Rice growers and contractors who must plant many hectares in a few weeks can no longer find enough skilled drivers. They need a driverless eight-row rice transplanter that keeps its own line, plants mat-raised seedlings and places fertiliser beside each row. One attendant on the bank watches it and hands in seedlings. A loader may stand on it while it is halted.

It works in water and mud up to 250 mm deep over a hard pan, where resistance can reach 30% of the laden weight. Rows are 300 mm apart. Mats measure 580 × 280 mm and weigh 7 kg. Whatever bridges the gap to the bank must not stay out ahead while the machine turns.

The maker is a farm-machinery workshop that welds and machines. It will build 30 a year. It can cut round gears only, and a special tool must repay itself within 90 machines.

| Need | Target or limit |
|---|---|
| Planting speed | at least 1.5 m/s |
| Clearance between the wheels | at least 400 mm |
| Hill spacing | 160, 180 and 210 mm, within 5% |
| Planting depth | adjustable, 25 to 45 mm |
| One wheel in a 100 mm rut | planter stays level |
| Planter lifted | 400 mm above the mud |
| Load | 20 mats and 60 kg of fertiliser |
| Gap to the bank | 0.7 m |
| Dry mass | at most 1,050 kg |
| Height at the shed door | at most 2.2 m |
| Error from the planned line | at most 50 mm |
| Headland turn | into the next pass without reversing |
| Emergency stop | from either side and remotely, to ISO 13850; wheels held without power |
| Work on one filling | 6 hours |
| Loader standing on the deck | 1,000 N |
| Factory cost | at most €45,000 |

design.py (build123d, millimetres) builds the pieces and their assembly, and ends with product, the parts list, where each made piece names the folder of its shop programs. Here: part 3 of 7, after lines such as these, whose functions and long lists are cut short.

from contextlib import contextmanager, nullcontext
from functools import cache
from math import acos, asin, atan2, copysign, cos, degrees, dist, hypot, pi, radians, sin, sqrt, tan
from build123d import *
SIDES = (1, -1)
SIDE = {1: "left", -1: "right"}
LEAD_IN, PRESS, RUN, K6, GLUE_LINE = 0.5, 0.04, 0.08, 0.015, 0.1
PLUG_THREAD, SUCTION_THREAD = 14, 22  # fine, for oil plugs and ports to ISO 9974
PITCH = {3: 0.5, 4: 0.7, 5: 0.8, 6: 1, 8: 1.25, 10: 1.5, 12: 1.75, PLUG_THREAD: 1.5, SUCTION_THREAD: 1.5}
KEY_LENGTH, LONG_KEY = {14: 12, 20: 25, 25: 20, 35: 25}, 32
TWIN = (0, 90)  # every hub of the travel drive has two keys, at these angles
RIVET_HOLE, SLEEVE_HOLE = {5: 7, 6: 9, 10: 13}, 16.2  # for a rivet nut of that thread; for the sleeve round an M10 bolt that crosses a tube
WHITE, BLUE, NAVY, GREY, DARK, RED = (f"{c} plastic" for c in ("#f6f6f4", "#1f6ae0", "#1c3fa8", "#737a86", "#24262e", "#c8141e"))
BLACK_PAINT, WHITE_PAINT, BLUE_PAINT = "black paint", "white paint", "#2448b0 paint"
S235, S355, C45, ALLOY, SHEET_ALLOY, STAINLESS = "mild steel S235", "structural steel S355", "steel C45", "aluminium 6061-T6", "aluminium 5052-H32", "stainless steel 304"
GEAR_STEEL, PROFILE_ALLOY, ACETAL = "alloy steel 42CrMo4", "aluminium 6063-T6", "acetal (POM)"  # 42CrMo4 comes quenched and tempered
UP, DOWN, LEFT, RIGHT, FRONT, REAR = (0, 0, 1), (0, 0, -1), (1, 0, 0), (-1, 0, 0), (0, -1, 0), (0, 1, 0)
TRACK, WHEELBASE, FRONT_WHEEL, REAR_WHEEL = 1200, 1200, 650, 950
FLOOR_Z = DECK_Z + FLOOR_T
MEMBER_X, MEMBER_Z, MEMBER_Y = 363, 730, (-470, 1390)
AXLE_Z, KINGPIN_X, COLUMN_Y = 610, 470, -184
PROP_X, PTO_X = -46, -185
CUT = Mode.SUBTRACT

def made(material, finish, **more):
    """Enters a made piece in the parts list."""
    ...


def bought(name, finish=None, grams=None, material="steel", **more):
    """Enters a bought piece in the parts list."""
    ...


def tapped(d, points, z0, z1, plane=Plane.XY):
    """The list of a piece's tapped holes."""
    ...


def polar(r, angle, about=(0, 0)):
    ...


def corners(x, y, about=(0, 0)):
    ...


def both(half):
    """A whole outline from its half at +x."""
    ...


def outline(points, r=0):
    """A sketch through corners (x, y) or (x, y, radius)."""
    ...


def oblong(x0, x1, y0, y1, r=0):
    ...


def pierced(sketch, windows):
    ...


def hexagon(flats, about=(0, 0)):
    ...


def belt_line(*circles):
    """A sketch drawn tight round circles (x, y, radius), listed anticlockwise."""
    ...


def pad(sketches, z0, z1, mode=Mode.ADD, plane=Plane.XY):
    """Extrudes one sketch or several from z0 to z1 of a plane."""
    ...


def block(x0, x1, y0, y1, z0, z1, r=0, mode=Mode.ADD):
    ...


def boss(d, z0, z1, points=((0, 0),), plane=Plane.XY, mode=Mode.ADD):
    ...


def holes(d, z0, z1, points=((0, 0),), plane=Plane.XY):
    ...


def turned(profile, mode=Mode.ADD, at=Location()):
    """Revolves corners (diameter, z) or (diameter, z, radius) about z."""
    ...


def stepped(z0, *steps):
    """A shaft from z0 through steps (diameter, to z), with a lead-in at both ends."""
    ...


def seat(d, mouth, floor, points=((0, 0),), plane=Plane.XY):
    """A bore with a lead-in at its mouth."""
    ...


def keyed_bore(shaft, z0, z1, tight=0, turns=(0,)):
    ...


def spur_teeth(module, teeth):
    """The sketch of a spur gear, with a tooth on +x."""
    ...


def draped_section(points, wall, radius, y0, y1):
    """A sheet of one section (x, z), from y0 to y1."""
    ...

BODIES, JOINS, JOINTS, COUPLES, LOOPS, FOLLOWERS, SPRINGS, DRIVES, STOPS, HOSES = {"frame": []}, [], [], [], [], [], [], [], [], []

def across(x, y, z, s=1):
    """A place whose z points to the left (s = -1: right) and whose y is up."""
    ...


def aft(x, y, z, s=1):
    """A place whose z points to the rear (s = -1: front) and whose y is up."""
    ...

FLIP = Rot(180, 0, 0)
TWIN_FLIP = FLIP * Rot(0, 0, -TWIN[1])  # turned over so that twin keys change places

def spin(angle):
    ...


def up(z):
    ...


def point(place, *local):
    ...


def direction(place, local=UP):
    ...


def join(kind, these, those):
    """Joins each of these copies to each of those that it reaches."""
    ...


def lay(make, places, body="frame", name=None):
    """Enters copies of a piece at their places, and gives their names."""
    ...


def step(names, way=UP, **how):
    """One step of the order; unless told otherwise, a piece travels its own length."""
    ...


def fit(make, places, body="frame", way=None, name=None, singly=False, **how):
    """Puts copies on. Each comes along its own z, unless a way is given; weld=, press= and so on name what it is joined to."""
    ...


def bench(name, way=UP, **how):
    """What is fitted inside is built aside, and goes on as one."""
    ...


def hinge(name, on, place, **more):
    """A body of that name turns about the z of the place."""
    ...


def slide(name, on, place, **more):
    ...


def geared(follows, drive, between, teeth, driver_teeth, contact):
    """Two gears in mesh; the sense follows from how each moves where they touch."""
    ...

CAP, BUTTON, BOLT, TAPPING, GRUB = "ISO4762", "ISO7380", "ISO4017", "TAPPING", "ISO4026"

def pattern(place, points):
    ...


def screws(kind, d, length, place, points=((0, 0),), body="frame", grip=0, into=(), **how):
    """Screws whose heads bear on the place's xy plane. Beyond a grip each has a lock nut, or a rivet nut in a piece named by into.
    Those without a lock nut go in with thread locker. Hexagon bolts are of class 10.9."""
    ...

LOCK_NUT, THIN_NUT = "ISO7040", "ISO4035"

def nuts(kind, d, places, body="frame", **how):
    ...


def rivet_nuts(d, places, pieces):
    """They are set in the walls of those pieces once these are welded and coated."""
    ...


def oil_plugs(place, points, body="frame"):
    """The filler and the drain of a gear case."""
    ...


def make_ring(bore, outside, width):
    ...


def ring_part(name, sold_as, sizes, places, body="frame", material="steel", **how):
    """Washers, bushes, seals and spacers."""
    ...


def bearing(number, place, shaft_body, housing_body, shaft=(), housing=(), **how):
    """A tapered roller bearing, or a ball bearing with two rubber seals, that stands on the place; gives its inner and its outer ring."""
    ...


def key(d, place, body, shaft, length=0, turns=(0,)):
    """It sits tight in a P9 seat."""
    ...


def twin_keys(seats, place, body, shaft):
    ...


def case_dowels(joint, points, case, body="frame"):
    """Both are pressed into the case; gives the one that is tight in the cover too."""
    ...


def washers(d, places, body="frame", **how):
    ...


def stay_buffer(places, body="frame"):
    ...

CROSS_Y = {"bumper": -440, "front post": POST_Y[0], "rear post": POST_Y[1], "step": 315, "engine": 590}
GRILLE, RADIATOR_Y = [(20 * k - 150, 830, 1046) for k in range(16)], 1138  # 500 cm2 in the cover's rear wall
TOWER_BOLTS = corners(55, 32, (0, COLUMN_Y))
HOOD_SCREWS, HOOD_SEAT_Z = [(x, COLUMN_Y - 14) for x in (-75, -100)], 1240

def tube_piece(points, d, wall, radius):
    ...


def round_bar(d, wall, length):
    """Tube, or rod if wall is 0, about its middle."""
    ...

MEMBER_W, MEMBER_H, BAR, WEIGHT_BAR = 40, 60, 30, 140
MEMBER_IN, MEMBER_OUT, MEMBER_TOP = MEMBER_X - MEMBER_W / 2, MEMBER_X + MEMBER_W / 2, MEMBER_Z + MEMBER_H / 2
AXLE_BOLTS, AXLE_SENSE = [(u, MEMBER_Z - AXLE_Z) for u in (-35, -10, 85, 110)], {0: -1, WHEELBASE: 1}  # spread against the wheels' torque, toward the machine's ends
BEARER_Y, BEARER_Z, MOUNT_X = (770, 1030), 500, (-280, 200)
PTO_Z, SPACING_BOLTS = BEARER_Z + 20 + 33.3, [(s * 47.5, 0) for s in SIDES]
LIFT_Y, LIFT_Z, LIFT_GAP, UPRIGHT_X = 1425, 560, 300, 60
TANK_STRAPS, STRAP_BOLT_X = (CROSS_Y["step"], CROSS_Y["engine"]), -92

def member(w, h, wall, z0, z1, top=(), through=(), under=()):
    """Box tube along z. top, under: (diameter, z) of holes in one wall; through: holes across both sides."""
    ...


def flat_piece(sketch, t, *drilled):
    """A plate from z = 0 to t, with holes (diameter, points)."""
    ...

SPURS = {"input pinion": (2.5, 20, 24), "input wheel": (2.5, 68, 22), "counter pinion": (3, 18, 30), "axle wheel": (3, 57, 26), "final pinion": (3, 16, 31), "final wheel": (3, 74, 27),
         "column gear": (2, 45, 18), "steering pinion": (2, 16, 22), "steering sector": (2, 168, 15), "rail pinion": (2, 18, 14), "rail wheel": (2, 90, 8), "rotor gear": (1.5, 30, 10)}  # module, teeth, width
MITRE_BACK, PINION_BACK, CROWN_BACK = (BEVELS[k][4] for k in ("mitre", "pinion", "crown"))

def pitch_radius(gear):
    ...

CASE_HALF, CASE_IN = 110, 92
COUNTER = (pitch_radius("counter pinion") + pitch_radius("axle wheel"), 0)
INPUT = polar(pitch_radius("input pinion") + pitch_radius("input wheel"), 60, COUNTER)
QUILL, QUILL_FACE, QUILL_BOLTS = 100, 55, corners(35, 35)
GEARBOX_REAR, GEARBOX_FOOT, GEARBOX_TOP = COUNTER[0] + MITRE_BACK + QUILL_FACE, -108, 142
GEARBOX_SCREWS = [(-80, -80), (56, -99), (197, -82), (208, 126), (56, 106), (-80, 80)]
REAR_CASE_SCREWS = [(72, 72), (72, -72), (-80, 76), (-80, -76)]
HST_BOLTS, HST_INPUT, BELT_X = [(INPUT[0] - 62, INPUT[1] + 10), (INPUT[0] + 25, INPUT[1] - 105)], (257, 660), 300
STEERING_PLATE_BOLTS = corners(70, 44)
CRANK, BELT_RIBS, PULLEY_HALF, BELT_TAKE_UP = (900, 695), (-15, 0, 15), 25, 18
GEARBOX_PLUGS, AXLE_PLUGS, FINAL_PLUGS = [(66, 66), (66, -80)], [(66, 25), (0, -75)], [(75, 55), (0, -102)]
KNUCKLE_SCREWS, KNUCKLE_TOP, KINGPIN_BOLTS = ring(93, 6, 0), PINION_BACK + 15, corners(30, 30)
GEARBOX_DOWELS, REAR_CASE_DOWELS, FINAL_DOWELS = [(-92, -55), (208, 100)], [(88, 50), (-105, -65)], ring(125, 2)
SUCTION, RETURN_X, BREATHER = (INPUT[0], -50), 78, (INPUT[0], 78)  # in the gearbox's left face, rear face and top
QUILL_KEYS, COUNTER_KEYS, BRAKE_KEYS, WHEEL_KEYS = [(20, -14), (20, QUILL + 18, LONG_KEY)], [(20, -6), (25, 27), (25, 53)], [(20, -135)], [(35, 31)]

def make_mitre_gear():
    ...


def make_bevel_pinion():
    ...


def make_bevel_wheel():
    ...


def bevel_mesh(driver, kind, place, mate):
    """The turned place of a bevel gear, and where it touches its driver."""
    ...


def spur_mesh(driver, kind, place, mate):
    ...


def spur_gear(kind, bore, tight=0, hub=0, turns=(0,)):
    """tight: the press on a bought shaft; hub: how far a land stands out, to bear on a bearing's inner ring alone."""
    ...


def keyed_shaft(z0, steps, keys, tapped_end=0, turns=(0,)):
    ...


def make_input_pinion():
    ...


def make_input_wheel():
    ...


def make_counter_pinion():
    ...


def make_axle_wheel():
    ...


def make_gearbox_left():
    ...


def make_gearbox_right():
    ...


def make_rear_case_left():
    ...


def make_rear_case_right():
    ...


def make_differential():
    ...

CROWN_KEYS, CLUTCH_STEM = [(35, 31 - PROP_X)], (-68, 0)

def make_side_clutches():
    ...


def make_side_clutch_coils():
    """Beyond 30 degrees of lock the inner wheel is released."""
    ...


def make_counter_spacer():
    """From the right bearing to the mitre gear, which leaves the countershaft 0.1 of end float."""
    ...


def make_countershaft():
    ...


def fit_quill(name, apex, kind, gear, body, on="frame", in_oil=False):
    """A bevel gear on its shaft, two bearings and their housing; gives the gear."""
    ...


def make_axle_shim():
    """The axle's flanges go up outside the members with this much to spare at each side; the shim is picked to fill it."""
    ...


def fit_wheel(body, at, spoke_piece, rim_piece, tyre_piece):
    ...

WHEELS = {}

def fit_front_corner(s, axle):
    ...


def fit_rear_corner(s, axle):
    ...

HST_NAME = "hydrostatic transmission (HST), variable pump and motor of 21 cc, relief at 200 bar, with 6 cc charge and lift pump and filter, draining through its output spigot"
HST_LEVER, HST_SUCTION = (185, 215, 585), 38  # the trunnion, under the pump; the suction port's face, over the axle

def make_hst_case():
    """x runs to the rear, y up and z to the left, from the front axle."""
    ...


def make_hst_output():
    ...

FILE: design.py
@bought(HST_NAME, "steel", 280)
def make_hst_input():
    return keyed_shaft(200.1, [(20, BELT_X + PULLEY_HALF)], [(20, BELT_X)])


HST_ARM = 115


@bought(HST_NAME, "zinc steel", 260, threads=tapped(6, [(-HST_ARM, 0)], -10, -2))
def make_hst_lever():
    with BuildPart() as p:
        boss(16, -2, 24.9)
        pad(belt_line((0, 0, 16), (-HST_ARM, 0, 10)), -10, -2)
        holes(6, -10, -2, [(-HST_ARM, 0)])
    return p.part


ENGINE_NAME = "water-cooled three-cylinder diesel engine 761 cc, 16.6 kW at 3000 rpm, with electronic governor on CAN, oil and water sensors, glow and starter relays, starter, 12 V 40 A alternator, shielded silencer and pulley guard"
MOUNTS = [(x, y) for x in MOUNT_X for y in BEARER_Y]
BELT_STAY, STAY_LUG_Y = (BELT_X + 10, 1048), 1082  # a bolt in line with the belt tensions it, and takes its pull off the rubber mounts


@bought(ENGINE_NAME, "dark grey paint", 78000, "cast iron", threads=tapped(10, [(BELT_STAY[0], CRANK[1])], -BELT_STAY[1], 38 - BELT_STAY[1], Plane.XZ))
def make_engine():
    y, z = CRANK
    with BuildPart() as p:
        pad(outline([(y - 100, 655), (y + 100, 655), (y + 100, 790), (y + 70, 830), (y + 70, 985), (y - 70, 985), (y - 70, 830), (y - 100, 790)], 12), -170, 170, plane=Plane.YZ)
        block(-150, 150, y - 55, y + 55, 985, 1040, 25)  # rocker cover
        block(0, 165, y - 80, y + 80, 545, 655, 20)  # sump
        boss(270, 170, 228, [CRANK], Plane.YZ)  # flywheel housing
        pad(belt_line((y, z, 55), (y + 118, 865, 50), (y, 880, 50)), -195, -170, plane=Plane.YZ)  # timing case and fan belt guard
        boss(105, -170, -50, [(y + 118, 865)], Plane.YZ)  # alternator
        boss(78, 20, 170, [(y - 125, 755)], Plane.YZ)  # starter
        pad([oblong(x - 10, x + 10, at - 10, at + 20) for x, at in STARTER_STUDS], 750, 760)
        boss(8, 738, 750, STARTER_STUDS)
        boss(110, -30, 190, [(y + 120, 965)], Plane.YZ)  # silencer
        boss(32, -y - 191, -y - 120, [(150, 965)], Plane.XZ)  # tailpipe, down and out of the cover
        boss(30, 560, 965, [(150, y + 175)])
        pad(outline([polar(r, a, CRANK) for r, s in ((78, 1), (76, -1)) for a in range(-105 * s, 106 * s, 35 * s)]), 228, BELT_X + PULLEY_HALF + 3, plane=Plane.YZ)  # pulley guard
        boss(100, -140, 90, [(y - 112, 985)], Plane.YZ)  # air cleaner
        block(-120, 20, y - 135, y - 60, 810, 900, 10)  # injection pump
        for x in MOUNT_X:
            block(x - 22, x + 22, BEARER_Y[0] - 32, BEARER_Y[1] + 32, 560, 568, 8)
            block(x - 8, x + 8, y - 60, y + 60, 568, 690)
        block(MOUNT_X[0], -170, y - 60, y + 60, 672, 690)
        pad([belt_line((x, at - BELT_TAKE_UP, 5.5), (x, at + BELT_TAKE_UP, 5.5)) for x, at in MOUNTS], 560, 568, CUT)  # it slides in these to tension the belt
        block(200, BELT_STAY[0] + 14, BELT_STAY[1] - 38, BELT_STAY[1], z - 14, z + 14)  # lug for the belt stay
        holes(10, -BELT_STAY[1], 38 - BELT_STAY[1], [(BELT_STAY[0], z)], Plane.XZ)
        holes(30.2, 150, 230, [CRANK], Plane.YZ)
        sockets("Engine")
    return p.part


@bought(ENGINE_NAME, "steel", 820)
def make_crankshaft():
    return keyed_shaft(150.1, [(30, BELT_X - PULLEY_HALF), (20, BELT_X + PULLEY_HALF)], [(20, BELT_X)])

@made(S355, BLACK_PAINT)
def make_belt_stay_lug():
    x, z = BELT_STAY[0], CRANK[1]
    low = MEMBER_Z - MEMBER_H / 2
    return flat_piece(outline([(x - 19, z - 19, 18), (MEMBER_OUT - 8, z - 19, 5), (MEMBER_OUT - 8, low), (MEMBER_IN, low, 4), (MEMBER_IN, MEMBER_TOP - 8), (x - 19, z + 19, 18)]), 8, (12, [(x, z)]))


@bought("rubber engine mount 50 x 40, M10 stud and M10 socket", "black rubber", 160, "steel", threads=[{"male": True, "d": 10, "pitch": 1.5, "from": [0, 0, 0], "to": [0, 0, -20]}, *tapped(10, [(0, 0)], 40, 22)])
def make_engine_mount():
    with BuildPart() as p:
        stepped(-20, (10, 0), (50, 40))
        holes(10, 22, 40)
    return p.part


PULLEYS = (100, 150)


def pulley(d):
    """Grooves SPA to ISO 4183."""
    grooves = [(d + over, z + u) for z in BELT_RIBS for over, u in ((5.5, -6.35), (-22, -2.15), (-22, 2.15), (5.5, 6.35))]
    with BuildPart() as p:
        turned([(0, -PULLEY_HALF), (d + 5.5, -PULLEY_HALF), *grooves, (d + 5.5, PULLEY_HALF), (0, PULLEY_HALF)])
        keyed_bore(20, -PULLEY_HALF, PULLEY_HALF)
    return p.part


@bought("V-pulley SPA 100, three grooves, with taper bush, bore 20 with keyway", "blackened steel", 1800, "cast iron")
def make_engine_pulley():
    return pulley(PULLEYS[0])


@bought("V-pulley SPA 150, three grooves, with taper bush, bore 20 with keyway", "blackened steel", 4300, "cast iron")
def make_hst_pulley():
    return pulley(PULLEYS[1])


@bought("banded cogged V-belt, three ribs XPA 1682", "black rubber", 750, "rubber")
def make_v_belt():
    line = lambda grow: belt_line((*HST_INPUT, PULLEYS[1] / 2 + grow), (*CRANK, PULLEYS[0] / 2 + grow))
    with BuildPart() as p:
        pad(pierced(line(5), [line(3.5)]), BELT_RIBS[0] - 6, BELT_RIBS[-1] + 6)
        for z in BELT_RIBS:
            for inner, half in ((-7, 3.3), (-2, 4.8)):  # its flanks in steps
                pad(pierced(line(4), [line(inner)]), z - half, z + half)
    return p.part


BELT_GUARD_SHEET = ([(BELT_X - 20, 570), (BELT_X + 32, 570), (BELT_X + 32, MEMBER_Z - MEMBER_H / 2 - 1), (MEMBER_OUT - 4, MEMBER_Z - MEMBER_H / 2 - 1)], 2, 3)
RADIATOR_SHEET = (both([(27, 20), (27, 1.5)])[::-1], 3, 3)
RADIATOR_SCREWS, COOLER_X, COOLER_Z = [(s * 150, RADIATOR_Y) for s in SIDES], 262, 736


@made(SHEET_ALLOY, "aluminium")
def make_belt_guard():
    with BuildPart() as p:
        draped_section(*BELT_GUARD_SHEET, HST_INPUT[0] - 90, CRANK[0] + 70)
        block(BELT_X, MEMBER_OUT, BEARER_Y[0] - 55, BEARER_Y[1], 690, 710, mode=CUT)
        holes(6, 690, 710, [(MEMBER_X, y) for y in TANK_STRAPS])
    return p.part


@made(S235, BLACK_PAINT)
def make_radiator_bar():
    """x runs to the rear."""
    with BuildPart() as p:
        draped_section(*RADIATOR_SHEET, -MEMBER_OUT + 4, MEMBER_OUT - 4)
        holes(6.6, 0, 3, [(0, s * x) for s in SIDES for x in (MEMBER_X, RADIATOR_SCREWS[0][0])])
        holes(26, 0, 3, [(0, -COOLER_X)])
    return p.part


@bought("radiator 340 x 250 with 2 kW oil cooler in its bottom tank, fan 12 V 90 W and foam frame", "black paint", 5600, "aluminium", threads=tapped(6, RADIATOR_SCREWS, MEMBER_TOP + 3, MEMBER_TOP + 19))
def make_radiator():
    """It draws outside air through the cover's rear grille, and blows it over the engine and out underneath."""
    y, foot = RADIATOR_Y, MEMBER_TOP + 3
    with BuildPart() as p:
        block(-170, COOLER_X + 16, y - 17, y + 17, foot, FLOOR_Z - 3, 6)
        block(-170, 170, y - 17, y + 17, foot, 1065, 6)
        boss(225, 17 - y, 42 - y, [(0, 935)], Plane.XZ)
        boss(24, COOLER_Z - 12, foot, [(COOLER_X, y)])
        pad(outline([(y + 17, 812), (y + 35, 812), (y + 21, 1062), (y + 17, 1062)]), -164, 164, plane=Plane.YZ)
        block(-158, 158, y + 17, y + 40, 820, 1056, mode=CUT)
        holes(6, foot, foot + 16, RADIATOR_SCREWS)
        sockets("Radiator")
    return p.part


BRAKE_NAME = "spring-applied wet disc brake 150 N m, released by 12 V 40 W, Deutsch 2 socket"


@bought(BRAKE_NAME, "blackened steel", 2000)
def make_brake():
    with BuildPart() as p:
        pad(belt_line((0, -50, 11), (0, 50, 11)), 0, 10)
        boss(80, 0, 62)
        holes(50.2, 0, 42)
        holes(9, 0, 10, [(0, 50), (0, -50)])
        sockets("Brake")
    return p.part


@bought(BRAKE_NAME, "steel", 380)
def make_brake_hub():
    with BuildPart() as p:
        boss(50, 10, 40)
        keyed_bore(20, 10, 40, turns=TWIN)
    return p.part


PROP_Y = (COUNTER[0] + MITRE_BACK + QUILL + 38, WHEELBASE - PINION_BACK - QUILL - 38)
TAKE_OFF_Y, SPROCKET_SCREW, TAKE_OFF_TEETH = 709, 14, (15, 25)  # hills 180 apart in the spacing gearbox's direct gear
PROP_KEYS = [(20, PROP_Y[0] + 18, LONG_KEY), (20, TAKE_OFF_Y + 8), (20, PROP_Y[1] - 18, LONG_KEY)]


@made(GEAR_STEEL, "steel")
def make_propeller_shaft():
    return keyed_shaft(PROP_Y[0], [(20, PROP_Y[1])], PROP_KEYS, turns=TWIN)


COUPLING_SCREWS = [(0, s * 17) for s in SIDES]


@bought("sleeve coupling 20 x 42 x 68, tempered steel, two keyways, tapped for two set screws", "blackened steel", 520, threads=tapped(6, COUPLING_SCREWS, -21, -10, Plane.YZ))
def make_coupling():
    with BuildPart() as p:
        boss(42, -34, 34)
        keyed_bore(20, -34, 34, turns=TWIN)
        holes(6, -21, 0, COUPLING_SCREWS, Plane.YZ)
    return p.part


def set_screws(places, body):
    """Each bears on a 20 mm shaft, opposite its key."""
    for at in places:
        screws(GRUB, 6, 10, at * Pos(-20, 0, 0) * Rot(0, -90, 0), body=body)


def fit_case_halves(at, right, left, case_screws, dowels, plugs, body, carrier):
    halves = fit(right, at, way=RIGHT)
    halves += fit(left, at, press=case_dowels(at, dowels, halves))
    screws(CAP, 8, 130, at * up(-CASE_HALF) * FLIP, [(x, -y) for x, y in case_screws])
    oil_plugs(at * up(CASE_HALF), plugs)
    for s in SIDES:
        bearing(6006, across(*point(at), s) * up(94), body, "frame", carrier, halves)
    return halves


def male_thread(d, length):
    return [{"male": True, "d": d, "pitch": PITCH[d], "from": [0, 0, 0], "to": [0, 0, -length]}]


@bought("banjo union M22x1.5 with gauze, as strainer or diffuser", "zinc steel", 160, threads=male_thread(SUCTION_THREAD, 14))
def make_banjo_union():
    with BuildPart() as p:
        stepped(-42, (18, -14), (SUCTION_THREAD, 0), (30, 50))
    return p.part


@bought("breather M14x1.5 with sintered filter and splash cap", "brass", 25, "brass", threads=male_thread(PLUG_THREAD, 10))
def make_breather():
    with BuildPart() as p:
        stepped(-10, (PLUG_THREAD, 10), (20, 18))
        pad(hexagon(17), 0, 6)
    return p.part


def fit_rear_axle():
    case, apex = across(0, WHEELBASE, AXLE_Z), aft(PROP_X, WHEELBASE, AXLE_Z) * TWIN_FLIP
    hinge("propeller", "frame", apex * up(PINION_BACK + 8) * FLIP, after={"lift": 0, "levelling": 0})
    hinge("rear axle", "frame", case)  # both side clutches engaged
    crown_at, mesh = bevel_mesh(apex, "pinion", across(PROP_X, WHEELBASE, AXLE_Z, -1), "crown")
    axle = crown_at * up(PROP_X)
    with bench("rear axle", DOWN):
        carrier, coils = lay(make_side_clutches, axle, "rear axle"), lay(make_side_clutch_coils, case)
        step(carrier + coils)
        twin_keys(CROWN_KEYS, axle, "rear axle", carrier)
        crown = fit(make_bevel_wheel, crown_at, "rear axle", press=carrier)
        ring_part("Crown spacer", "support ring and shim DIN 988, 35 x 45, 3 together", (35.1, 45, 3), axle * up(CROWN_BACK - PROP_X), "rear axle", travel=20)
        join("press", coils, fit_case_halves(case, make_rear_case_right, make_rear_case_left, REAR_CASE_SCREWS, REAR_CASE_DOWELS, AXLE_PLUGS, "rear axle", carrier))
        for s in SIDES:
            fit_rear_corner(s, axle)
    fit_axle_bolts(WHEELBASE)
    geared("rear axle", "propeller", crown + fit_quill("rear axle input", apex, "pinion", make_bevel_pinion, "propeller"), *mesh)
    line = aft(PROP_X, 0, AXLE_Z)
    with bench("propeller shaft", FRONT):
        shaft = fit(make_propeller_shaft, line, "propeller")
        twin_keys(PROP_KEYS[1:2], line, "propeller", shaft)
        fit(make_take_off_sprocket, line * up(TAKE_OFF_Y), "propeller")
        set_screws([line * up(TAKE_OFF_Y + SPROCKET_SCREW)], "propeller")
        twin_keys(PROP_KEYS[::2], line, "propeller", shaft)
        for s, y in zip((-1, 1), PROP_Y):
            fit(make_coupling, line * up(y + s), "propeller", (0, s, 0))


def fit_axle_bolts(y):
    sense = AXLE_SENSE[y]
    for s in SIDES:
        fit(make_axle_shim, across(s * (MEMBER_OUT + 1), y, AXLE_Z, sense) * up(-1), way=DOWN, travel=55)
        for u, v in AXLE_BOLTS:
            screws(BOLT, 10, 60, across(s * MEMBER_IN, y, AXLE_Z, -s), [(-s * sense * u, v)], path=[[-s * 71, 0, 0], [0, sense * (100 - u), 0]])


def fit_front_axle():
    case, apex = across(0, 0, AXLE_Z), aft(PROP_X, COUNTER[0], AXLE_Z)
    counter, counter_mesh = bevel_mesh(apex, "mitre", case * Pos(*COUNTER, PROP_X), "mitre")
    counter = counter * up(-PROP_X)
    axle, axle_mesh = spur_mesh(counter, "counter pinion", case, "axle wheel")
    motor, motor_mesh = spur_mesh(counter, "input wheel", case * Pos(*INPUT), "input pinion")
    for name, at in (("countershaft", counter), ("front axle", axle), ("HST motor", motor * up(150)), ("HST pump", across(250, *HST_INPUT)), ("crank", across(200, *CRANK))):
        hinge(name, "frame", at)
    with bench("front axle", path=[[0, -40, 0], [0, 0, -150]]):
        shaft = fit(make_countershaft, counter, "countershaft")
        twin_keys(COUNTER_KEYS, counter, "countershaft", shaft)
        mitre = fit(make_mitre_gear, counter * up(PROP_X), "countershaft", RIGHT, press=shaft)
        pinion = fit(make_counter_pinion, counter * up(12), "countershaft", press=shaft)
        input_wheel = fit(make_input_wheel, counter * up(42), "countershaft", press=shaft)
        fit(make_counter_spacer, counter * up(-CASE_IN), "countershaft", RIGHT, travel=135)
        rings = bearing(6205, counter * up(CASE_IN - 2), "countershaft", "frame", shaft)[1] + bearing(6204, counter * up(-CASE_IN) * FLIP, "countershaft", "frame", shaft)[1]
        with bench("differential", FRONT):
            carrier = fit(make_differential, axle, "front axle")
            key(35, axle * up(27), "front axle", carrier, turns=TWIN)
            axle_wheel = fit(make_axle_wheel, axle * up(14), "front axle", press=carrier)
        join("press", rings, fit_case_halves(case, make_gearbox_right, make_gearbox_left, GEARBOX_SCREWS, GEARBOX_DOWELS, GEARBOX_PLUGS, "front axle", carrier))
        output = fit_quill("gearbox output", apex, "mitre", make_mitre_gear, "propeller", in_oil=True)
        fit(make_banjo_union, [case * Pos(*SUCTION, CASE_HALF), aft(RETURN_X, GEARBOX_REAR, AXLE_Z)])
        fit(make_breather, Pos(*BREATHER[::-1], AXLE_Z + GEARBOX_TOP))
        twin_keys(BRAKE_KEYS, counter, "countershaft", shaft)
        brake_at = case * Pos(*COUNTER, -CASE_HALF) * FLIP
        hub = lay(make_brake_hub, counter * up(-CASE_HALF) * TWIN_FLIP, "countershaft")
        step(lay(make_brake, brake_at) + hub, RIGHT)
        join("press", hub, shaft)
        screws(BOLT, 8, 25, brake_at * up(10), [(0, 50), (0, -50)])
        for s in SIDES:
            fit_front_corner(s, axle)
        with bench("HST", LEFT, travel=80):
            lever_at = Pos(HST_LEVER[0], HST_INPUT[0], HST_LEVER[2])
            hst = step(lay(make_hst_case, case) + lay(make_hst_output, motor, "HST motor") + lay(make_hst_input, across(0, *HST_INPUT), "HST pump")
                       + lay(make_hst_lever, lever_at, hinge("HST lever", "frame", lever_at, range=[-30, 10])))
            key(20, motor * up(51), "HST motor", hst[1:2])
            input_pinion = fit(make_input_pinion, motor * up(41), "HST motor", RIGHT, press=hst[1:2])
            key(20, across(BELT_X, *HST_INPUT), "HST pump", hst[2:3])
            large = fit(make_hst_pulley, across(BELT_X, *HST_INPUT), "HST pump", press=hst[2:3])
        screws(BOLT, 10, 25, case * up(CASE_HALF + 14), HST_BOLTS)
    fit_axle_bolts(0)
    set_screws([aft(PROP_X, y + s + u, AXLE_Z) for s, y in zip((-1, 1), PROP_Y) for _, u in COUPLING_SCREWS], "propeller")
    mounts = [Pos(*at, BEARER_Z + 20) for at in MOUNTS]
    rivet_nuts(10, mounts, ["Engine bearer"])
    fit(make_engine_mount, mounts)
    geared("countershaft", "propeller", mitre + output, *counter_mesh)
    geared("front axle", "countershaft", axle_wheel + pinion, *axle_mesh)
    geared("HST motor", "countershaft", input_pinion + input_wheel, *motor_mesh)
    DRIVES.append({"joint": "propeller", "by": hst[:2], "rated": 145, "peak": 205, "speed": 2750, "brake": True})


def fit_engine():
    fit(make_belt_guard, Pos(), turn={"at": [BELT_X + 32, BEARER_Y[0] - 52, 0], "axis": list(UP), "angle": 30}, path=[[*polar(300, -60), 0]])
    screws(BUTTON, 5, 20, [Pos(MEMBER_X, y, MEMBER_Z - MEMBER_H / 2 - 2) * FLIP for y in TANK_STRAPS], grip=2, into=["Side member"])
    with bench("engine", path=[[0, 0, 150], [-13, 94, 0], [0, 0, 450]]):
        engine = step(lay(make_engine, Pos()) + lay(make_crankshaft, across(0, *CRANK), "crank"))
        crank = engine[1:]
        key(20, across(BELT_X, *CRANK), "crank", crank)
        small = fit(make_engine_pulley, across(BELT_X, *CRANK), "crank", press=crank)
    washers(10, pattern(up(568), MOUNTS), path=[[0, 0, 4], [42, 0, 0]], singly=True)
    screws(BOLT, 10, 25, up(571), MOUNTS, path=[[0, 0, 26], [42, 0, 0], [0, -30, 0]], singly=True)
    belt = fit(make_v_belt, across(BELT_X, 0, 0), in_place="wound")  # it is laid over the pulleys with the engine slid forward
    COUPLES.append({"follows": "HST pump", "drive": "crank", "between": ["Hst pulley-1"] + small, "belt": belt[0]})
    DRIVES.append({"joint": "crank", "by": engine, "rated": 53, "peak": 58, "speed": 18000})
    stay = aft(BELT_STAY[0], STAY_LUG_Y + 8, CRANK[1])
    stay_buffer(stay)
    washers(10, stay * up(16))
    screws(BOLT, 10, 80, stay * up(19))
    fit(make_radiator_bar, Pos(0, RADIATOR_Y, MEMBER_TOP) * spin(90), path=[[0, 0, 80], [2 * MEMBER_OUT, 0, 0]])
    screws(BUTTON, 6, 16, up(MEMBER_TOP + 3), [(s * MEMBER_X, RADIATOR_Y) for s in SIDES], grip=3, into=["Side member"])
    fit(make_radiator, Pos())
    screws(BUTTON, 6, 16, [Pos(*q, MEMBER_TOP) * FLIP for q in RADIATOR_SCREWS], singly=True)


def fit_wheels():
    return [fit_wheel(body, *rest) for body, rest in WHEELS.items()]


# ---------------------------------------------------------------- steering and HST control
SERVO = (2 * pitch_radius("column gear"), 0)
STEERING_PLATE_Z = AXLE_Z + GEARBOX_FOOT - 8
TIE_Z = FRONT_WHEEL / 2 + KNUCKLE_TOP + 29
SECTOR_Z = TIE_Z + 9
SECTOR_JOURNAL = SPURS["steering sector"][2] + 1  # the sector is plate as rolled; it lies on its washer, with the end play above it
PITMAN, ARM_END = (24, 140), (-20, 134)
TIE_LENGTH = dist(PITMAN, (KINGPIN_X + ARM_END[0], ARM_END[1]))
TOWER_TOP, GEAR_CASE_H = HOOD_SEAT_Z, 40
GEAR_CASE_SCREWS = [(-44, 38), (-44, -38), (45, 56.5), (45, -56.5), (134, 38), (134, -38)]
SERVO_BOLTS, FLANGE_UNIT_BOLTS = corners(32, 32, SERVO), [(s * 45, 0) for s in SIDES]  # UCFL204
LID_Z, MONITOR_Z = TOWER_TOP + GEAR_CASE_H + 8, 1490
PANEL_SCREWS = (880, 1180)
LEVER_PIVOT = (-15, COLUMN_Y, 1440)
LEVER = [(-52, COLUMN_Y, LEVER_PIVOT[2]), (-95, COLUMN_Y, LEVER_PIVOT[2]), (-140, -110, 1500), (-140, -105, 1560)]
LEVER_ROD = (LEVER, 10, 0, 20)
MUD_PAN_SHEET = ([(COLUMN_Y - 54, STEERING_PLATE_Z - 1), (COLUMN_Y - 23, STEERING_PLATE_Z - 1), (COLUMN_Y - 23, SECTOR_Z - 10), (-30, SECTOR_Z - 10)], 2, 3)
MUD_PAN_SCREWS = [(s * 35, COLUMN_Y - 42) for s in SIDES]


@made(S355, BLACK_PAINT)
def make_steering_plate():
    return flat_piece(outline(both([(66, COLUMN_Y - 56, 25), (88, -60, 30), (88, 60, 15)])), 8, (9, STEERING_PLATE_BOLTS), (20.2, [(0, 0)]), (40, [(0, COLUMN_Y)]), (5, [(0, COLUMN_Y - 44)] + MUD_PAN_SCREWS), (11, [(x, COLUMN_Y) for x, _ in FLANGE_UNIT_BOLTS]))


@made(S355, "steel")
def make_sector_pivot():
    with BuildPart() as p:
        stepped(SECTOR_Z - 0.2, (25 - RUN, SECTOR_Z - 0.2 + SECTOR_JOURNAL), (40, STEERING_PLATE_Z), (20, STEERING_PLATE_Z + 7))
        holes(10, SECTOR_Z - 1, STEERING_PLATE_Z + 7)
    return p.part


def sector_blank():
    tip = pitch_radius("steering sector") + SPURS["steering sector"][0]
    with BuildSketch() as s:
        add(outline(both([(0, -3 * tip, 0), (*polar(1.5 * tip, -90 + 42), 0), (34, -20, 30), (30, 90, 60), (PITMAN[0] + 22, PITMAN[1] + 17, 14)])))
        Circle(tip, mode=Mode.INTERSECT)
        add(outline(both([(72, -132, 12), (0, -42, 12)])), mode=CUT)
    return s.sketch.face()


@made(C45, "steel")
def make_steering_sector():
    module, teeth, width = SPURS["steering sector"]
    with BuildPart() as p:
        pad(sector_blank(), 0, width)
        pad(spur_teeth(module, teeth), 0, width, Mode.INTERSECT)
        holes(28, 0, width)
        holes(12, 0, width, [(s * PITMAN[0], PITMAN[1]) for s in SIDES])
    return p.part


@made(SHEET_ALLOY, "aluminium")
def make_mud_pan():
    """It lies before and under the steering mesh; x runs to the rear."""
    with BuildPart() as p:
        draped_section(*MUD_PAN_SHEET, -170, 170)
        holes(5.5, STEERING_PLATE_Z - 2, STEERING_PLATE_Z, [(y, x) for x, y in MUD_PAN_SCREWS])
    return p.part


@made(GEAR_STEEL, "steel")
def make_steering_pinion():
    return spur_gear("steering pinion", 14)


@made(GEAR_STEEL, "steel")
def make_column_gear():
    return spur_gear("column gear", 14, PRESS)


@made(S355, BLACK_PAINT)
def make_steering_arm():
    with BuildPart() as p:
        pad(belt_line((-30, 30, 13), (30, 30, 13), (*ARM_END, 18)), -5, 5)
        holes(62, -5, 5)
        holes(9, -5, 5, [q for q in KINGPIN_BOLTS if q[1] > 0])
        holes(12, -5, 5, [ARM_END])
    return p.part


@made(C45, "zinc steel", threads=[{"male": True, "d": 12, "pitch": 1.75, "from": [0, 0, s * (TIE_LENGTH / 2 - 30)], "to": [0, 0, s * (TIE_LENGTH / 2 - 56)]} for s in SIDES])
def make_tie_rod():
    return round_bar(12, 0, TIE_LENGTH - 60)


@bought("rod end ISO 12240-4 K, bore 12, female M12", "zinc steel", 110, threads=tapped(12, [(0, 0)], 50, 26, Plane.YZ))
def make_rod_end():
    with BuildPart() as p:
        boss(32, -6, 6)
        boss(17, -9, 9)
        boss(17.5, 14, 50, plane=Plane.YZ)
        holes(12.1, -9, 9)
        holes(12, 26, 50, plane=Plane.YZ)
    return p.part


@made(C45, "steel")
def make_column():
    return keyed_shaft(SECTOR_Z - 3, [(14 + PRESS, SECTOR_Z + 19), (20, TOWER_TOP + 19), (14, TOWER_TOP + 37)], [(14, SECTOR_Z + 8), (14, TOWER_TOP + 28)])


FLANGE_UNIT = "oval flange bearing unit UCFL204"


@bought(FLANGE_UNIT, "grey paint", 330, "cast iron")
def make_flange_unit():
    with BuildPart() as p:
        pad([belt_line((0, 0, 30), (x, 0, 11.5)) for x, _ in FLANGE_UNIT_BOLTS], 0, 11)
        boss(58, 0, 25.5)
        holes(29.1, 0, 26)
        holes(12, 0, 11, FLANGE_UNIT_BOLTS)
    return p.part


@bought(FLANGE_UNIT, "steel", 85)
def make_flange_unit_ring():
    return make_ring(20, 29, 31)


def fit_flange_unit(at, body, on, shaft, plate=6, **how):
    inner = lay(make_flange_unit_ring, at * up(2), body)
    step(lay(make_flange_unit, at, on) + inner, direction(at), **how)
    screws(BOLT, 10, 40, at * up(11), FLANGE_UNIT_BOLTS, on, grip=11 + plate)
    join("press", inner, shaft)
    return inner


ENCODER = "absolute multi-turn hollow-shaft encoder 58 mm, bore 20, CAN, 12 V 1 W, M12 socket"


@bought(ENCODER, "aluminium", 260, "aluminium")
def make_steering_encoder():
    with BuildPart() as p:
        boss(58, 36, 76)
        block(-10, 10, -35, -20, 36, 39)
        block(-10, 10, -35, -32, 0, 39)
        block(-10, 10, -52, -32, 0, 3)
        holes(26.1, 36, 76)
        holes(5.5, 0, 3, [(0, -44)])
        sockets("Steering encoder")
    return p.part


@bought(ENCODER, "steel", 60)
def make_encoder_sleeve():
    return make_ring(20, 26, 44)


@made(S235, BLACK_PAINT)
def make_tower():
    return member(50, 50, 3, FLOOR_Z + 6, TOWER_TOP - 6, top=[(RIVET_HOLE[6], z) for z in PANEL_SCREWS])


@made(S235, BLACK_PAINT)
def make_tower_foot():
    return flat_piece(oblong(-70, 70, COLUMN_Y - 46, COLUMN_Y + 46, 10), 6, (9, TOWER_BOLTS), (36, [(0, COLUMN_Y)]))


@made(S235, BLACK_PAINT)
def make_tower_top():
    return flat_piece(oblong(-112, 146, -64, 64, 22), 6, (36, [(0, 0)]), (6, GEAR_CASE_SCREWS), (5, [(x, y - COLUMN_Y) for x, y in HOOD_SCREWS]))


def gear_case_outline():
    return oblong(-56, 146, -64, 64, 32)


@made(ALLOY, "aluminium")
def make_steering_case():
    with BuildPart() as p:
        pad(gear_case_outline(), 0, GEAR_CASE_H)
        pad(belt_line((0, 0, 49), (*SERVO, 49)), 17, GEAR_CASE_H, CUT)
        seat(47, 17, 3)
        holes(36, 0, 17)
        holes(6.6, 0, GEAR_CASE_H, GEAR_CASE_SCREWS)
    return p.part


@made(S235, "grey paint")
def make_steering_lid():
    return flat_piece(gear_case_outline(), 8, (6.6, GEAR_CASE_SCREWS), (50.2, [SERVO]), (5, SERVO_BOLTS))


SERVO_NAME = "integrated servo 12 V 400 W, 1.27 N m at 3000 rpm, CAN, with encoder and 30 : 1 planetary reducer"


@bought(SERVO_NAME, "#8a8f9a paint", 3100, "aluminium")
def make_servo():
    with BuildPart() as p:
        boss(50, -5, 0)
        block(-38, 38, -38, 38, 0, 8, 5)
        boss(62, 8, 72)
        block(-30, 30, -30, 30, 72, 180, 6)
        block(20, 88, -26, 26, 80, 104, 4)
        holes(14.2, -5, 40)
        holes(5.5, 0, 8, corners(32, 32))
        sockets("Servo")
    return p.part


@bought(SERVO_NAME, "steel", 80)
def make_servo_shaft():
    return keyed_shaft(-29, [(14, 39.9)], [(14, -20)])


@made(S235, "grey paint")
def make_monitor_post():
    return member(BAR, BAR, 2, LID_Z, MONITOR_Z + 30, through=[(RIVET_HOLE[5], LEVER_PIVOT[2] + s * 24) for s in SIDES], top=[(RIVET_HOLE[5], MONITOR_Z)])


MONITOR_ROWS = [(-108, 18, 20, 1540), (-100, 40, 44, 1540), (-70, 58, 66, 1542), (0, 68, 78, 1545)]  # x, half length, height, middle


@made("PA12", GREY)
def make_monitor_pod():
    rows = MONITOR_ROWS + [(-x, *rest) for x, *rest in MONITOR_ROWS[-2::-1]]
    with BuildPart() as p:
        loft([Plane.YZ.offset(x) * outline([(COLUMN_Y + 25 - half, z - high / 6), (COLUMN_Y + 25 - half / 2, z - high / 2), (COLUMN_Y + 25 + half, z - high / 2), (COLUMN_Y + 25 + half, z + high / 2), (COLUMN_Y + 25 - half / 3, z + high / 2.4)], high / 7) for x, half, high, z in rows])
        add((p.part - Pos(0, 0, -1.5) * p.part) & Pos(-100, COLUMN_Y + 22, 1545) * Solid.make_box(200, 2, 70), mode=CUT)  # the visor's seam
        block(-24, 24, COLUMN_Y - 22, COLUMN_Y + 21, MONITOR_Z - 15, MONITOR_Z + 35, 8)
        block(-15.2, 15.2, COLUMN_Y - 15.2, COLUMN_Y + 15, MONITOR_Z - 15, MONITOR_Z + 30, 2, CUT)
        block(-60.3, 60.3, COLUMN_Y + 25, COLUMN_Y + 100, 1522 - GLUE_LINE, 1566.4, mode=CUT)  # the display's bay
        holes(22, 1490, 1525, [(0, COLUMN_Y + 38)])
        holes(5.5, -COLUMN_Y - 22, -COLUMN_Y, [(0, MONITOR_Z)], Plane.XZ)
    return p.part


@bought("monitor display 120 x 44, CAN, 12 V 2 W", DARK, 150, "ABS")
def make_display():
    with BuildPart() as p:
        block(-60, 60, COLUMN_Y + 58, COLUMN_Y + 78, 1522, 1566)
    return p.part


LEVER_UNIT = "friction-held lever pivot with Hall angle sensor, 5 V"


@bought(LEVER_UNIT, DARK, 110, "PA6")
def make_lever_pivot():
    with BuildPart() as p:
        pad(belt_line((0, -24, 7), (0, 24, 7)), 0, 4)
        boss(36, 0, 30)
        holes(18.1, 10, 30)
        holes(5.5, 0, 4, [(0, 24), (0, -24)])
    return p.part


@bought(LEVER_UNIT, "blackened steel", 90, threads=tapped(6, [(0, 46)], -12, -5, Plane.XZ))
def make_lever_hub():
    with BuildPart() as p:
        boss(18, 10, 37)
        boss(24, 34, 55)
        holes(10.1, 37, 55)
        holes(6, -12, 0, [(0, 46)], Plane.XZ)
    return p.part


@made(S355, BLACK_PAINT)
def make_shift_lever():
    return tube_piece(*LEVER_ROD)


@made("PA12", RED)
def make_lever_grip():
    with BuildPart() as p:
        loft([up(z) * oblong(-w, w, -d, d, 0.6 * d) for z, w, d in ((0, 10, 10), (35, 16, 15), (62, 19, 17), (80, 26, 20), (100, 25, 19))])
        holes(10.3, 0, 25 + GLUE_LINE)
    return p.part


def electric_cylinder(name, length, bore):
    """The rear eye is at the origin, with its pin along z; the rod points to +x."""
    with BuildPart() as p:
        boss(2.6 * bore, -10, 10)
        pad(belt_line((0, 0, 18), (40, 0, 20)), bore, 60, plane=Plane.YZ)
        boss(32, 60, length, plane=Plane.YZ)
        boss(38, 60, 135, [(40, 0)], Plane.YZ)
        holes(bore + 0.1, -10, 10)
        holes(18.1, 30, length, plane=Plane.YZ)
        sockets(name)
    return p.part


def cylinder_rod(length, bore):
    with BuildPart() as p:
        boss(18, -length, -bore, plane=Plane.YZ)
        boss(2.6 * bore + 6, -10, 10)
        holes(bore + 0.1, -10, 10)
    return p.part


HST_CYLINDER, HST_SPAN = "electric linear actuator 12 V 3 A, 200 N, 20 mm/s, stroke 100, with position sensor", CROSS_Y["engine"] - HST_INPUT[0]


@bought(HST_CYLINDER, "aluminium", 900, "aluminium")
def make_hst_actuator():
    return electric_cylinder("Hst actuator", HST_SPAN - 74, 8)


@bought(HST_CYLINDER, "steel", 200)
def make_hst_actuator_rod():
    return cylinder_rod(200, 8)


@made(S235, BLACK_PAINT)
def make_actuator_post():
    with BuildPart() as p:
        stepped(HST_LEVER[2] - 10, (11, HST_LEVER[2] + 5), (22, MEMBER_TOP))
        holes(6, HST_LEVER[2] - 10, HST_LEVER[2] + 4)
    return p.part


def fit_cylinder(name, barrel, rod, base, end, on, moves, way, stroke):
    """A cylinder between two pins along the z of base; it closes a loop."""
    local = (base.inverse() * Pos(*end)).position
    at = base * spin(degrees(atan2(local.Y, local.X)))
    tip = at * Pos(hypot(local.X, local.Y), 0, 0)
    hinge(f"{name} barrel", on, base)
    slide(f"{name} rod", f"{name} barrel", tip * Rot(0, 90, 0) * up(-100), range=stroke)
    LOOPS.append({"between": [f"{name} rod", moves], "at": point(tip), "axis": direction(base)})
    return step(lay(barrel, at, f"{name} barrel") + lay(rod, tip, f"{name} rod"), way)


def pivot_bolt(kind, d, length, bore, eye, body, **how):
    """An actuator's eye turns on a sleeve, which the screw clamps."""
    ring_part(f"Pivot sleeve {bore}", f"hardened sleeve {d} x {bore} x 20.5", (d + 0.1, bore, 20.5), eye * up(-10), body, travel=how.get("travel", 22))
    screws(kind, d, length, eye * up(10.5), body=body, **how)


def fit_hst_control():
    x, z = HST_LEVER[0] - HST_ARM, HST_LEVER[2] - 20
    unit = fit_cylinder("HST actuator", make_hst_actuator, make_hst_actuator_rod, Pos(x, CROSS_Y["engine"], z), (x, HST_INPUT[0], z), "frame", "HST lever", DOWN, [-60, 22])
    for y, body in ((CROSS_Y["engine"], "frame"), (HST_INPUT[0], "HST lever")):
        pivot_bolt(CAP, 6, 30, 8, Pos(x, y, z) * FLIP, body)
    DRIVES.append({"joint": "HST lever", "by": unit, "rated": 20, "peak": 23, "speed": 10, "brake": True})


COLUMN_AT, COLUMN_MESH = spur_mesh(Pos(), "steering sector", Pos(0, COLUMN_Y, 0), "steering pinion")

def fit_steering_gear():
    hinge("steering", "frame", Pos(0, COLUMN_Y, TOWER_TOP + 10), range=[-378, 378])
    hinge("sector", "frame", up(SECTOR_Z + 7))
    with bench("steering gear", DOWN):
        plate = fit(make_steering_plate, up(STEERING_PLATE_Z))
        fit(make_sector_pivot, Pos(), way=DOWN, weld=plate)
        fit_flange_unit(Pos(0, COLUMN_Y, STEERING_PLATE_Z + 8), "steering", "frame", (), 8)
        at = Pos(0, COLUMN_Y, STEERING_PLATE_Z + 8)
        step(lay(make_steering_encoder, at) + lay(make_encoder_sleeve, at * up(36), "steering"))
        screws(BUTTON, 5, 10, at * up(3), [(0, -44)])
    screws(BOLT, 8, 25, up(STEERING_PLATE_Z) * FLIP, [(x, -y) for x, y in STEERING_PLATE_BOLTS])
    with bench("sector", DOWN):
        ring_part("Sector bush", "wrapped bush ISO 3547, 25 x 28 x 15", (25, 28, 15), up(SECTOR_Z), "sector", "bronze", press=fit(make_steering_sector, up(SECTOR_Z), "sector"))
    washers(10, up(SECTOR_Z - 0.2) * FLIP)
    screws(BOLT, 10, 25, up(SECTOR_Z - 3.2) * FLIP)
    for s in SIDES:
        inner, outer = (s * PITMAN[0], PITMAN[1], TIE_Z), (s * (KINGPIN_X + ARM_END[0]), ARM_END[1], TIE_Z)
        body = hinge(f"{SIDE[s]} tie rod", "sector", Pos(*inner))
        at = Pos(*inner) * spin(degrees(atan2(outer[1] - inner[1], outer[0] - inner[0])))
        with bench(body, REAR, travel=40):
            fit(make_tie_rod, at * Pos(TIE_LENGTH / 2, 0, 0) * Rot(0, 90, 0), body)
            for end in (at, at * Pos(TIE_LENGTH, 0, 0) * spin(180)):
                nuts(THIN_NUT, 12, end * Pos(56, 0, 0) * Rot(0, -90, 0) * spin(30), body, travel=27)  # it locks the toe-in
                fit(make_rod_end, end, body, direction(end, RIGHT))
        screws(BOLT, 12, 35, Pos(*inner) * up(-9.1) * FLIP, body="sector")
        screws(BOLT, 12, 35, Pos(*outer) * up(9.1), body=f"{SIDE[s]} knuckle")
        nuts(THIN_NUT, 12, Pos(*outer) * up(-19) * FLIP, f"{SIDE[s]} knuckle", travel=8)  # it locks the bolt in the arm's thread
        LOOPS.append({"between": [body, f"{SIDE[s]} knuckle"], "at": list(outer), "axis": list(UP)})


def fit_steering_column():
    top, servo_at = Pos(0, COLUMN_Y, TOWER_TOP), Pos(SERVO[0], COLUMN_Y, LID_Z)
    with bench("steering tower"):
        foot = fit(make_tower_foot, up(FLOOR_Z))
        fit(make_loom_plate, spin(90), weld=foot)
        fit(make_tower_top, top * up(-6), weld=fit(make_tower, Pos(0, COLUMN_Y, 0), weld=foot))
    screws(BOLT, 8, 25, up(FLOOR_Z + 6), TOWER_BOLTS)
    case = fit(make_steering_case, top)
    column = fit(make_column, COLUMN_AT, "steering", press=["Flange unit ring-2", "Encoder sleeve-1"])
    bearing(6204, top * up(3), "steering", "frame", column, case)
    key(14, COLUMN_AT * up(SECTOR_Z + 8), "steering", column)
    pinion = fit(make_steering_pinion, COLUMN_AT * up(SECTOR_Z - 3), "steering", DOWN, press=column)
    fit(make_mud_pan, spin(90), way=DOWN)
    screws(BUTTON, 5, 10, [Pos(*q, STEERING_PLATE_Z - 2) * FLIP for q in MUD_PAN_SCREWS])
    key(14, COLUMN_AT * up(TOWER_TOP + 28), "steering", column)
    driven = fit(make_column_gear, COLUMN_AT * up(TOWER_TOP + 19), "steering", press=column)
    turned_at, mesh = spur_mesh(COLUMN_AT, "column gear", servo_at, "column gear")
    with bench("steering servo"):
        lid = fit(make_steering_lid, top * up(GEAR_CASE_H))
        fit(make_monitor_post, Pos(0, COLUMN_Y, 0), weld=lid)
        servo = step(lay(make_servo, servo_at) + lay(make_servo_shaft, turned_at, hinge("servo", "frame", servo_at)))
        screws(BOLT, 5, 16, Pos(0, COLUMN_Y, LID_Z + 8), SERVO_BOLTS)
        key(14, turned_at * up(-20), "servo", servo[1:])
        driver = fit(make_column_gear, turned_at * up(-29), "servo", DOWN, press=servo[1:])
    screws(CAP, 6, 60, Pos(0, COLUMN_Y, LID_Z), GEAR_CASE_SCREWS)
    geared("servo", "steering", driver + driven, *mesh)
    geared("sector", "steering", ["Steering sector-1"] + pinion, COLUMN_MESH[1], COLUMN_MESH[0], COLUMN_MESH[2])
    DRIVES.append({"joint": "steering", "by": servo, "rated": 38, "peak": 76, "speed": 600})
    pivot = across(*LEVER_PIVOT, -1)
    unit = step(lay(make_lever_pivot, pivot) + lay(make_lever_hub, pivot, "shift lever"), RIGHT)
    hinge("shift lever", "frame", pivot * up(20), range=[-20, 20], holds_by=unit)
    screws(BUTTON, 5, 20, pivot * up(4), [(0, 24), (0, -24)], grip=4, into=["Monitor post"])
    lever = fit(make_shift_lever, Pos(), "shift lever", RIGHT, travel=25)
    screws(GRUB, 6, 10, pivot * Pos(0, 15, 46) * Rot(-90, 0, 0), body="shift lever")
    fit(make_lever_grip, Plane(LEVER[-1], x_dir=LEFT, z_dir=Vector(LEVER[-1]) - Vector(LEVER[-2])).location * up(-25), "shift lever", glue=lever)
    pod = fit(make_monitor_pod, Pos())
    screws(BUTTON, 5, 20, aft(0, COLUMN_Y + 21, MONITOR_Z), grip=6, into=["Monitor post"])
    fit(make_display, Pos(), way=REAR, glue=pod)


# ---------------------------------------------------------------- power take-off and lift
CHAINS = {"06B": (9.525, 6.35, 8.2, 5.2, 13.5), "08B": (12.7, 8.5, 11.8, 7.2, 17)}  # ISO 606: pitch, roller, plate height, tooth width, width over the pins
LINK, LINK_DROOP, CYLINDER_AT, LIFT_SENSOR_AT, LINK_T = 650, 12, 560, 320, 12
HITCH_Y, HITCH_Z = polar(LINK, -LINK_DROOP, (LIFT_Y, LIFT_Z))
ROLL_Z, ROLL_Y, LEVEL_Z, LEVEL_X = 520, (2020, 2134), 690, 385
ROLL_D, ROLL_FILLET, ROLL_BOSS, ROLL_BUSH = 45, 4, 65, (45, 50, 30)
BEAM, BEAM_Y, BEAM_Z, BEAM_HALF = 60, 2210, 340, 1200
LINE, ROTOR_AXIS, FEED_RISE = (2327, 318), (2732.7, 440.5), 128.6  # the centres of chains of 102 and 46 pitches
FEED_Z = LINE[1] + FEED_RISE
CARDAN = ((PTO_X, LIFT_Y + 25, PTO_Z), (PTO_X, LINE[0] - MITRE_BACK - QUILL - 80, FEED_Z))


def sprocket_radius(chain, teeth):
    return CHAINS[chain][0] / 2 / sin(pi / teeth)


def sprocket_tip(chain, teeth):
    return round(sprocket_radius(chain, teeth) + CHAINS[chain][0] / 4, 1)


def sprocket_teeth(chain, teeth):
    _, roller, _, width, _ = CHAINS[chain]
    r = sprocket_radius(chain, teeth)
    boss(2 * sprocket_tip(chain, teeth), -width / 2, width / 2)
    pad([spin(360 * k / teeth) * belt_line((r, 0, roller / 2 + 0.1), (r + 5, 0, roller / 2 + 2.1)) for k in range(teeth)], -width / 2, width / 2, CUT)


def chain_loop(chain, a, teeth_a, b, teeth_b):
    _, _, high, width, pins = CHAINS[chain]
    line = lambda radius: belt_line((*a, radius(teeth_a)), (*b, radius(teeth_b)))
    outside = line(lambda z: sprocket_radius(chain, z) + high / 2)
    with BuildPart() as p:
        pad(pierced(outside, [line(lambda z: sprocket_radius(chain, z) - high / 2)]), -pins / 2, pins / 2)
        pad(line(lambda z: sprocket_tip(chain, z) + 0.05), -width / 2 - 0.3, width / 2 + 0.3, CUT)
    return p.part


def bought_sprocket(chain, teeth, hub, z0, z1, turns=(0,)):
    with BuildPart() as p:
        sprocket_teeth(chain, teeth)
        boss(hub, z0, z1)
        keyed_bore(20, z0, z1, turns=turns)
    return p.part


@bought("sprocket 08B-1, 15 teeth, bore 20 with two keyways, tapped for a set screw", "blackened steel", 300, threads=tapped(6, [(0, SPROCKET_SCREW)], -22, -10, Plane.YZ))
def make_take_off_sprocket():
    with BuildPart() as p:
        add(bought_sprocket("08B", TAKE_OFF_TEETH[0], 44, -4, 22, TWIN))
        holes(6, -22, 0, [(0, SPROCKET_SCREW)], Plane.YZ)
    return p.part


CLUTCH = "one-way wrap-spring clutch and brake 100 N m with one stop position, set by its collar, solenoid 12 V 30 W; sprocket 08B-1 of 25 teeth on a slip hub set to 40 N m"
CLUTCH_TAB = (-78, BEARER_Y[0] - TAKE_OFF_Y)


@bought(CLUTCH, "blackened steel", 1100)
def make_clutch_rotor():
    return bought_sprocket("08B", TAKE_OFF_TEETH[1], 60, -8, 39)


@bought(CLUTCH, "zinc steel", 600)
def make_clutch_field():
    with BuildPart() as p:
        boss(96, 17, 39)
        block(CLUTCH_TAB[0] - 9, -30, -33.3, -30.3, 19, 37)
        block(CLUTCH_TAB[0] - 9, CLUTCH_TAB[0] + 9, -33.3, -30.3, 19, CLUTCH_TAB[1] + 9)
        holes(60.2, 17, 39)
        holes(6.6, 25, 40, [CLUTCH_TAB], Plane.XZ)
        sockets("Clutch field")
    return p.part


@bought("roller chain 08B-1, 44 pitches", "blackened steel", 380)
def make_take_off_chain():
    return chain_loop("08B", (-PROP_X, AXLE_Z), TAKE_OFF_TEETH[0], (-PTO_X, PTO_Z), TAKE_OFF_TEETH[1])


TAKE_OFF_AT = aft(PROP_X, TAKE_OFF_Y, AXLE_Z) * spin(degrees(atan2(PTO_Z - AXLE_Z, PROP_X - PTO_X)))
TAKE_OFF_SPAN = hypot(PTO_Z - AXLE_Z, PROP_X - PTO_X)
TAKE_OFF_ROOM, TAKE_OFF_HALF = 13.5, 16  # from the chain's middle; its connecting link reaches 12.4
TAKE_OFF_EARS, TAKE_OFF_FEET = [(-48, 0), (TAKE_OFF_SPAN + 68, 0)], (-115, -85)


def take_off_case(s):
    """The upper (1) or lower (-1) half of the chain's grease case. Its wall lies 2 from the chain, which so cannot jump."""
    line = lambda more: belt_line(*((x, 0, sprocket_radius("08B", teeth) + CHAINS["08B"][2] / 2 + more) for x, teeth in zip((0, TAKE_OFF_SPAN), TAKE_OFF_TEETH)))
    with BuildPart() as p:
        pad(line(5), -TAKE_OFF_HALF, TAKE_OFF_HALF)
        block(TAKE_OFF_EARS[0][0] - 7, TAKE_OFF_EARS[1][0] + 7, -14, 5, -TAKE_OFF_HALF, TAKE_OFF_HALF)
        if s < 0:
            under = BEARER_Z - 20
            foot = [(TAKE_OFF_Y - TAKE_OFF_HALF, under - 6), (BEARER_Y[0] + 10, under - 6), (BEARER_Y[0] + 10, under), (TAKE_OFF_Y, under, 15), (TAKE_OFF_Y, PTO_Z), (TAKE_OFF_Y - TAKE_OFF_HALF, PTO_Z)]
            pad(outline(foot), TAKE_OFF_FEET[0] - 9, TAKE_OFF_FEET[1] + 9, plane=Plane(TAKE_OFF_AT.inverse() * across(0, 0, 0)))
            holes(5.5, under - 6, under, [(x, BEARER_Y[0]) for x in TAKE_OFF_FEET], Plane(TAKE_OFF_AT.inverse()))
        pad(line(2), -TAKE_OFF_ROOM, TAKE_OFF_ROOM, CUT)
        holes(21, -TAKE_OFF_HALF, 0)
        holes(45, 0, TAKE_OFF_HALF)
        holes(61, 0, TAKE_OFF_HALF, [(TAKE_OFF_SPAN, 0)])
        holes(4.5 if s > 0 else 3.2, -5, 14, TAKE_OFF_EARS, Plane.XZ)
        split(bisect_by=Plane.XZ, keep=Keep.BOTTOM if s > 0 else Keep.TOP)
    return p.part


@made("PA12", DARK)
def make_take_off_case():
    return take_off_case(-1)


@made("PA12", DARK)
def make_take_off_cover():
    return take_off_case(1)


SPACING_BOX = "in-line three-speed change gearbox, 1.12, 1 and 0.85 to 1, 60 N m, shafts 20 with keyway, detented hand lever"  # hills 160, 180 or 210 apart
SPACING_LEVER, SPACING_SHIFT, PTO_JOINT = Pos(PTO_X - 62, sum(BEARER_Y) / 2, BEARER_Z + 32), 15, BEARER_Y[1] + 58


@bought(SPACING_BOX, "grey paint", 4300, "aluminium")
def make_spacing_gearbox():
    (front, rear), foot, (x, y, z) = BEARER_Y, BEARER_Z + 20, SPACING_LEVER.position
    with BuildPart() as p:
        pad(oblong(PTO_X - 42, PTO_X + 75, foot, foot + 92, 20), 45 - rear, -45 - front, plane=Plane.XZ)
        pad(oblong(PTO_X - 28, PTO_X + 28, foot, PTO_Z + 28, 12), -19 - rear, 19 - front, plane=Plane.XZ)
        pad([oblong(PTO_X - 62, PTO_X + 62, at - 19, at + 19, 6) for at in BEARER_Y], foot, foot + 15)
        pad(belt_line((x, y, 16), (PTO_X, y, 16)), foot, z)
        holes(12.1, foot, z, [(x, y)])
        holes(20.1, -20 - rear, 20 - front, [(PTO_X, PTO_Z)], Plane.XZ)
        holes(11, foot, foot + 15, [(PTO_X + u, at) for u, _ in SPACING_BOLTS for at in BEARER_Y])
    return p.part


SPACING_KEYS, PTO_KEYS = [(20, TAKE_OFF_Y + 12), (20, PTO_JOINT - 17)], [(20, PTO_JOINT + 17), (20, CARDAN[0][1] - 60)]


@bought(SPACING_BOX, "steel", 950)
def make_spacing_shaft():
    return keyed_shaft(TAKE_OFF_Y - 8, [(20, PTO_JOINT - 1)], SPACING_KEYS)


@bought(SPACING_BOX, "zinc steel", 220)
def make_spacing_lever():
    """It is worked from the right side, under the step."""
    with BuildPart() as p:
        boss(12, -12, 0.2)
        pad(belt_line((0, 0, 14), (-235, 0, 7)), 0.2, 6.2)
        boss(22, -260, -190, [(0, 3)], Plane.YZ)
    return p.part


@made(C45, "steel")
def make_pto_shaft():
    return keyed_shaft(PTO_JOINT + 1, [(20, CARDAN[0][1] - 44)], PTO_KEYS)


CARDAN_NAME = "telescopic cardan shaft with free-running guard to ISO 5674, 150 N m, 600 to 800 long, bores 20 with two keyways"


def yoke():
    """The cross's middle is the origin, its pin lies along x and the hub toward -z."""
    boss(40, -78, -38)
    block(-29, 29, -10, 10, -42, -34)
    for s in SIDES:
        pad(belt_line((0, -32, 10), (0, 0, 10)), s * 21, s * 29, plane=Plane.YZ)
    holes(12.1, -30, 30, plane=Plane.YZ)


@bought(CARDAN_NAME, BLACK_PAINT, 420, threads=tapped(6, [(0, -60)], -20, -10, Plane.YZ))
def make_cardan_yoke():
    with BuildPart() as p:
        yoke()
        keyed_bore(20, -78, -42, turns=TWIN)
        holes(6, -20, 0, [(0, -60)], Plane.YZ)
    return p.part


@bought(CARDAN_NAME, "steel", 110)
def make_cardan_cross():
    with BuildPart() as p:
        block(-10, 10, -10, 10, -9, 9)
        for plane in (Plane.YZ, Plane.XZ):
            boss(12, -29, 29, plane=plane)
            boss(15, -20.9, 20.9, plane=plane)
    return p.part


def cardan_guard(bore):
    """A plastic tube with a bell over the joint."""
    turned([(bore, -430), (bore + 4, -430), (bore + 4, -72), (98, -44), (102, 4), (98, 4), (94, -43), (bore, -68), (38, -68), (38, -76), (bore, -76)])


@bought(CARDAN_NAME, BLACK_PAINT, 1570)
def make_cardan_tube():
    with BuildPart() as p:
        yoke()
        cardan_guard(48)
        boss(32, -450, -78)
        pad(hexagon(19.1), -450, -80, CUT)
    return p.part


@bought(CARDAN_NAME, BLACK_PAINT, 1460)
def make_cardan_slider():
    with BuildPart() as p:
        yoke()
        cardan_guard(43)
        pad(hexagon(19), -450, -78)
    return p.part
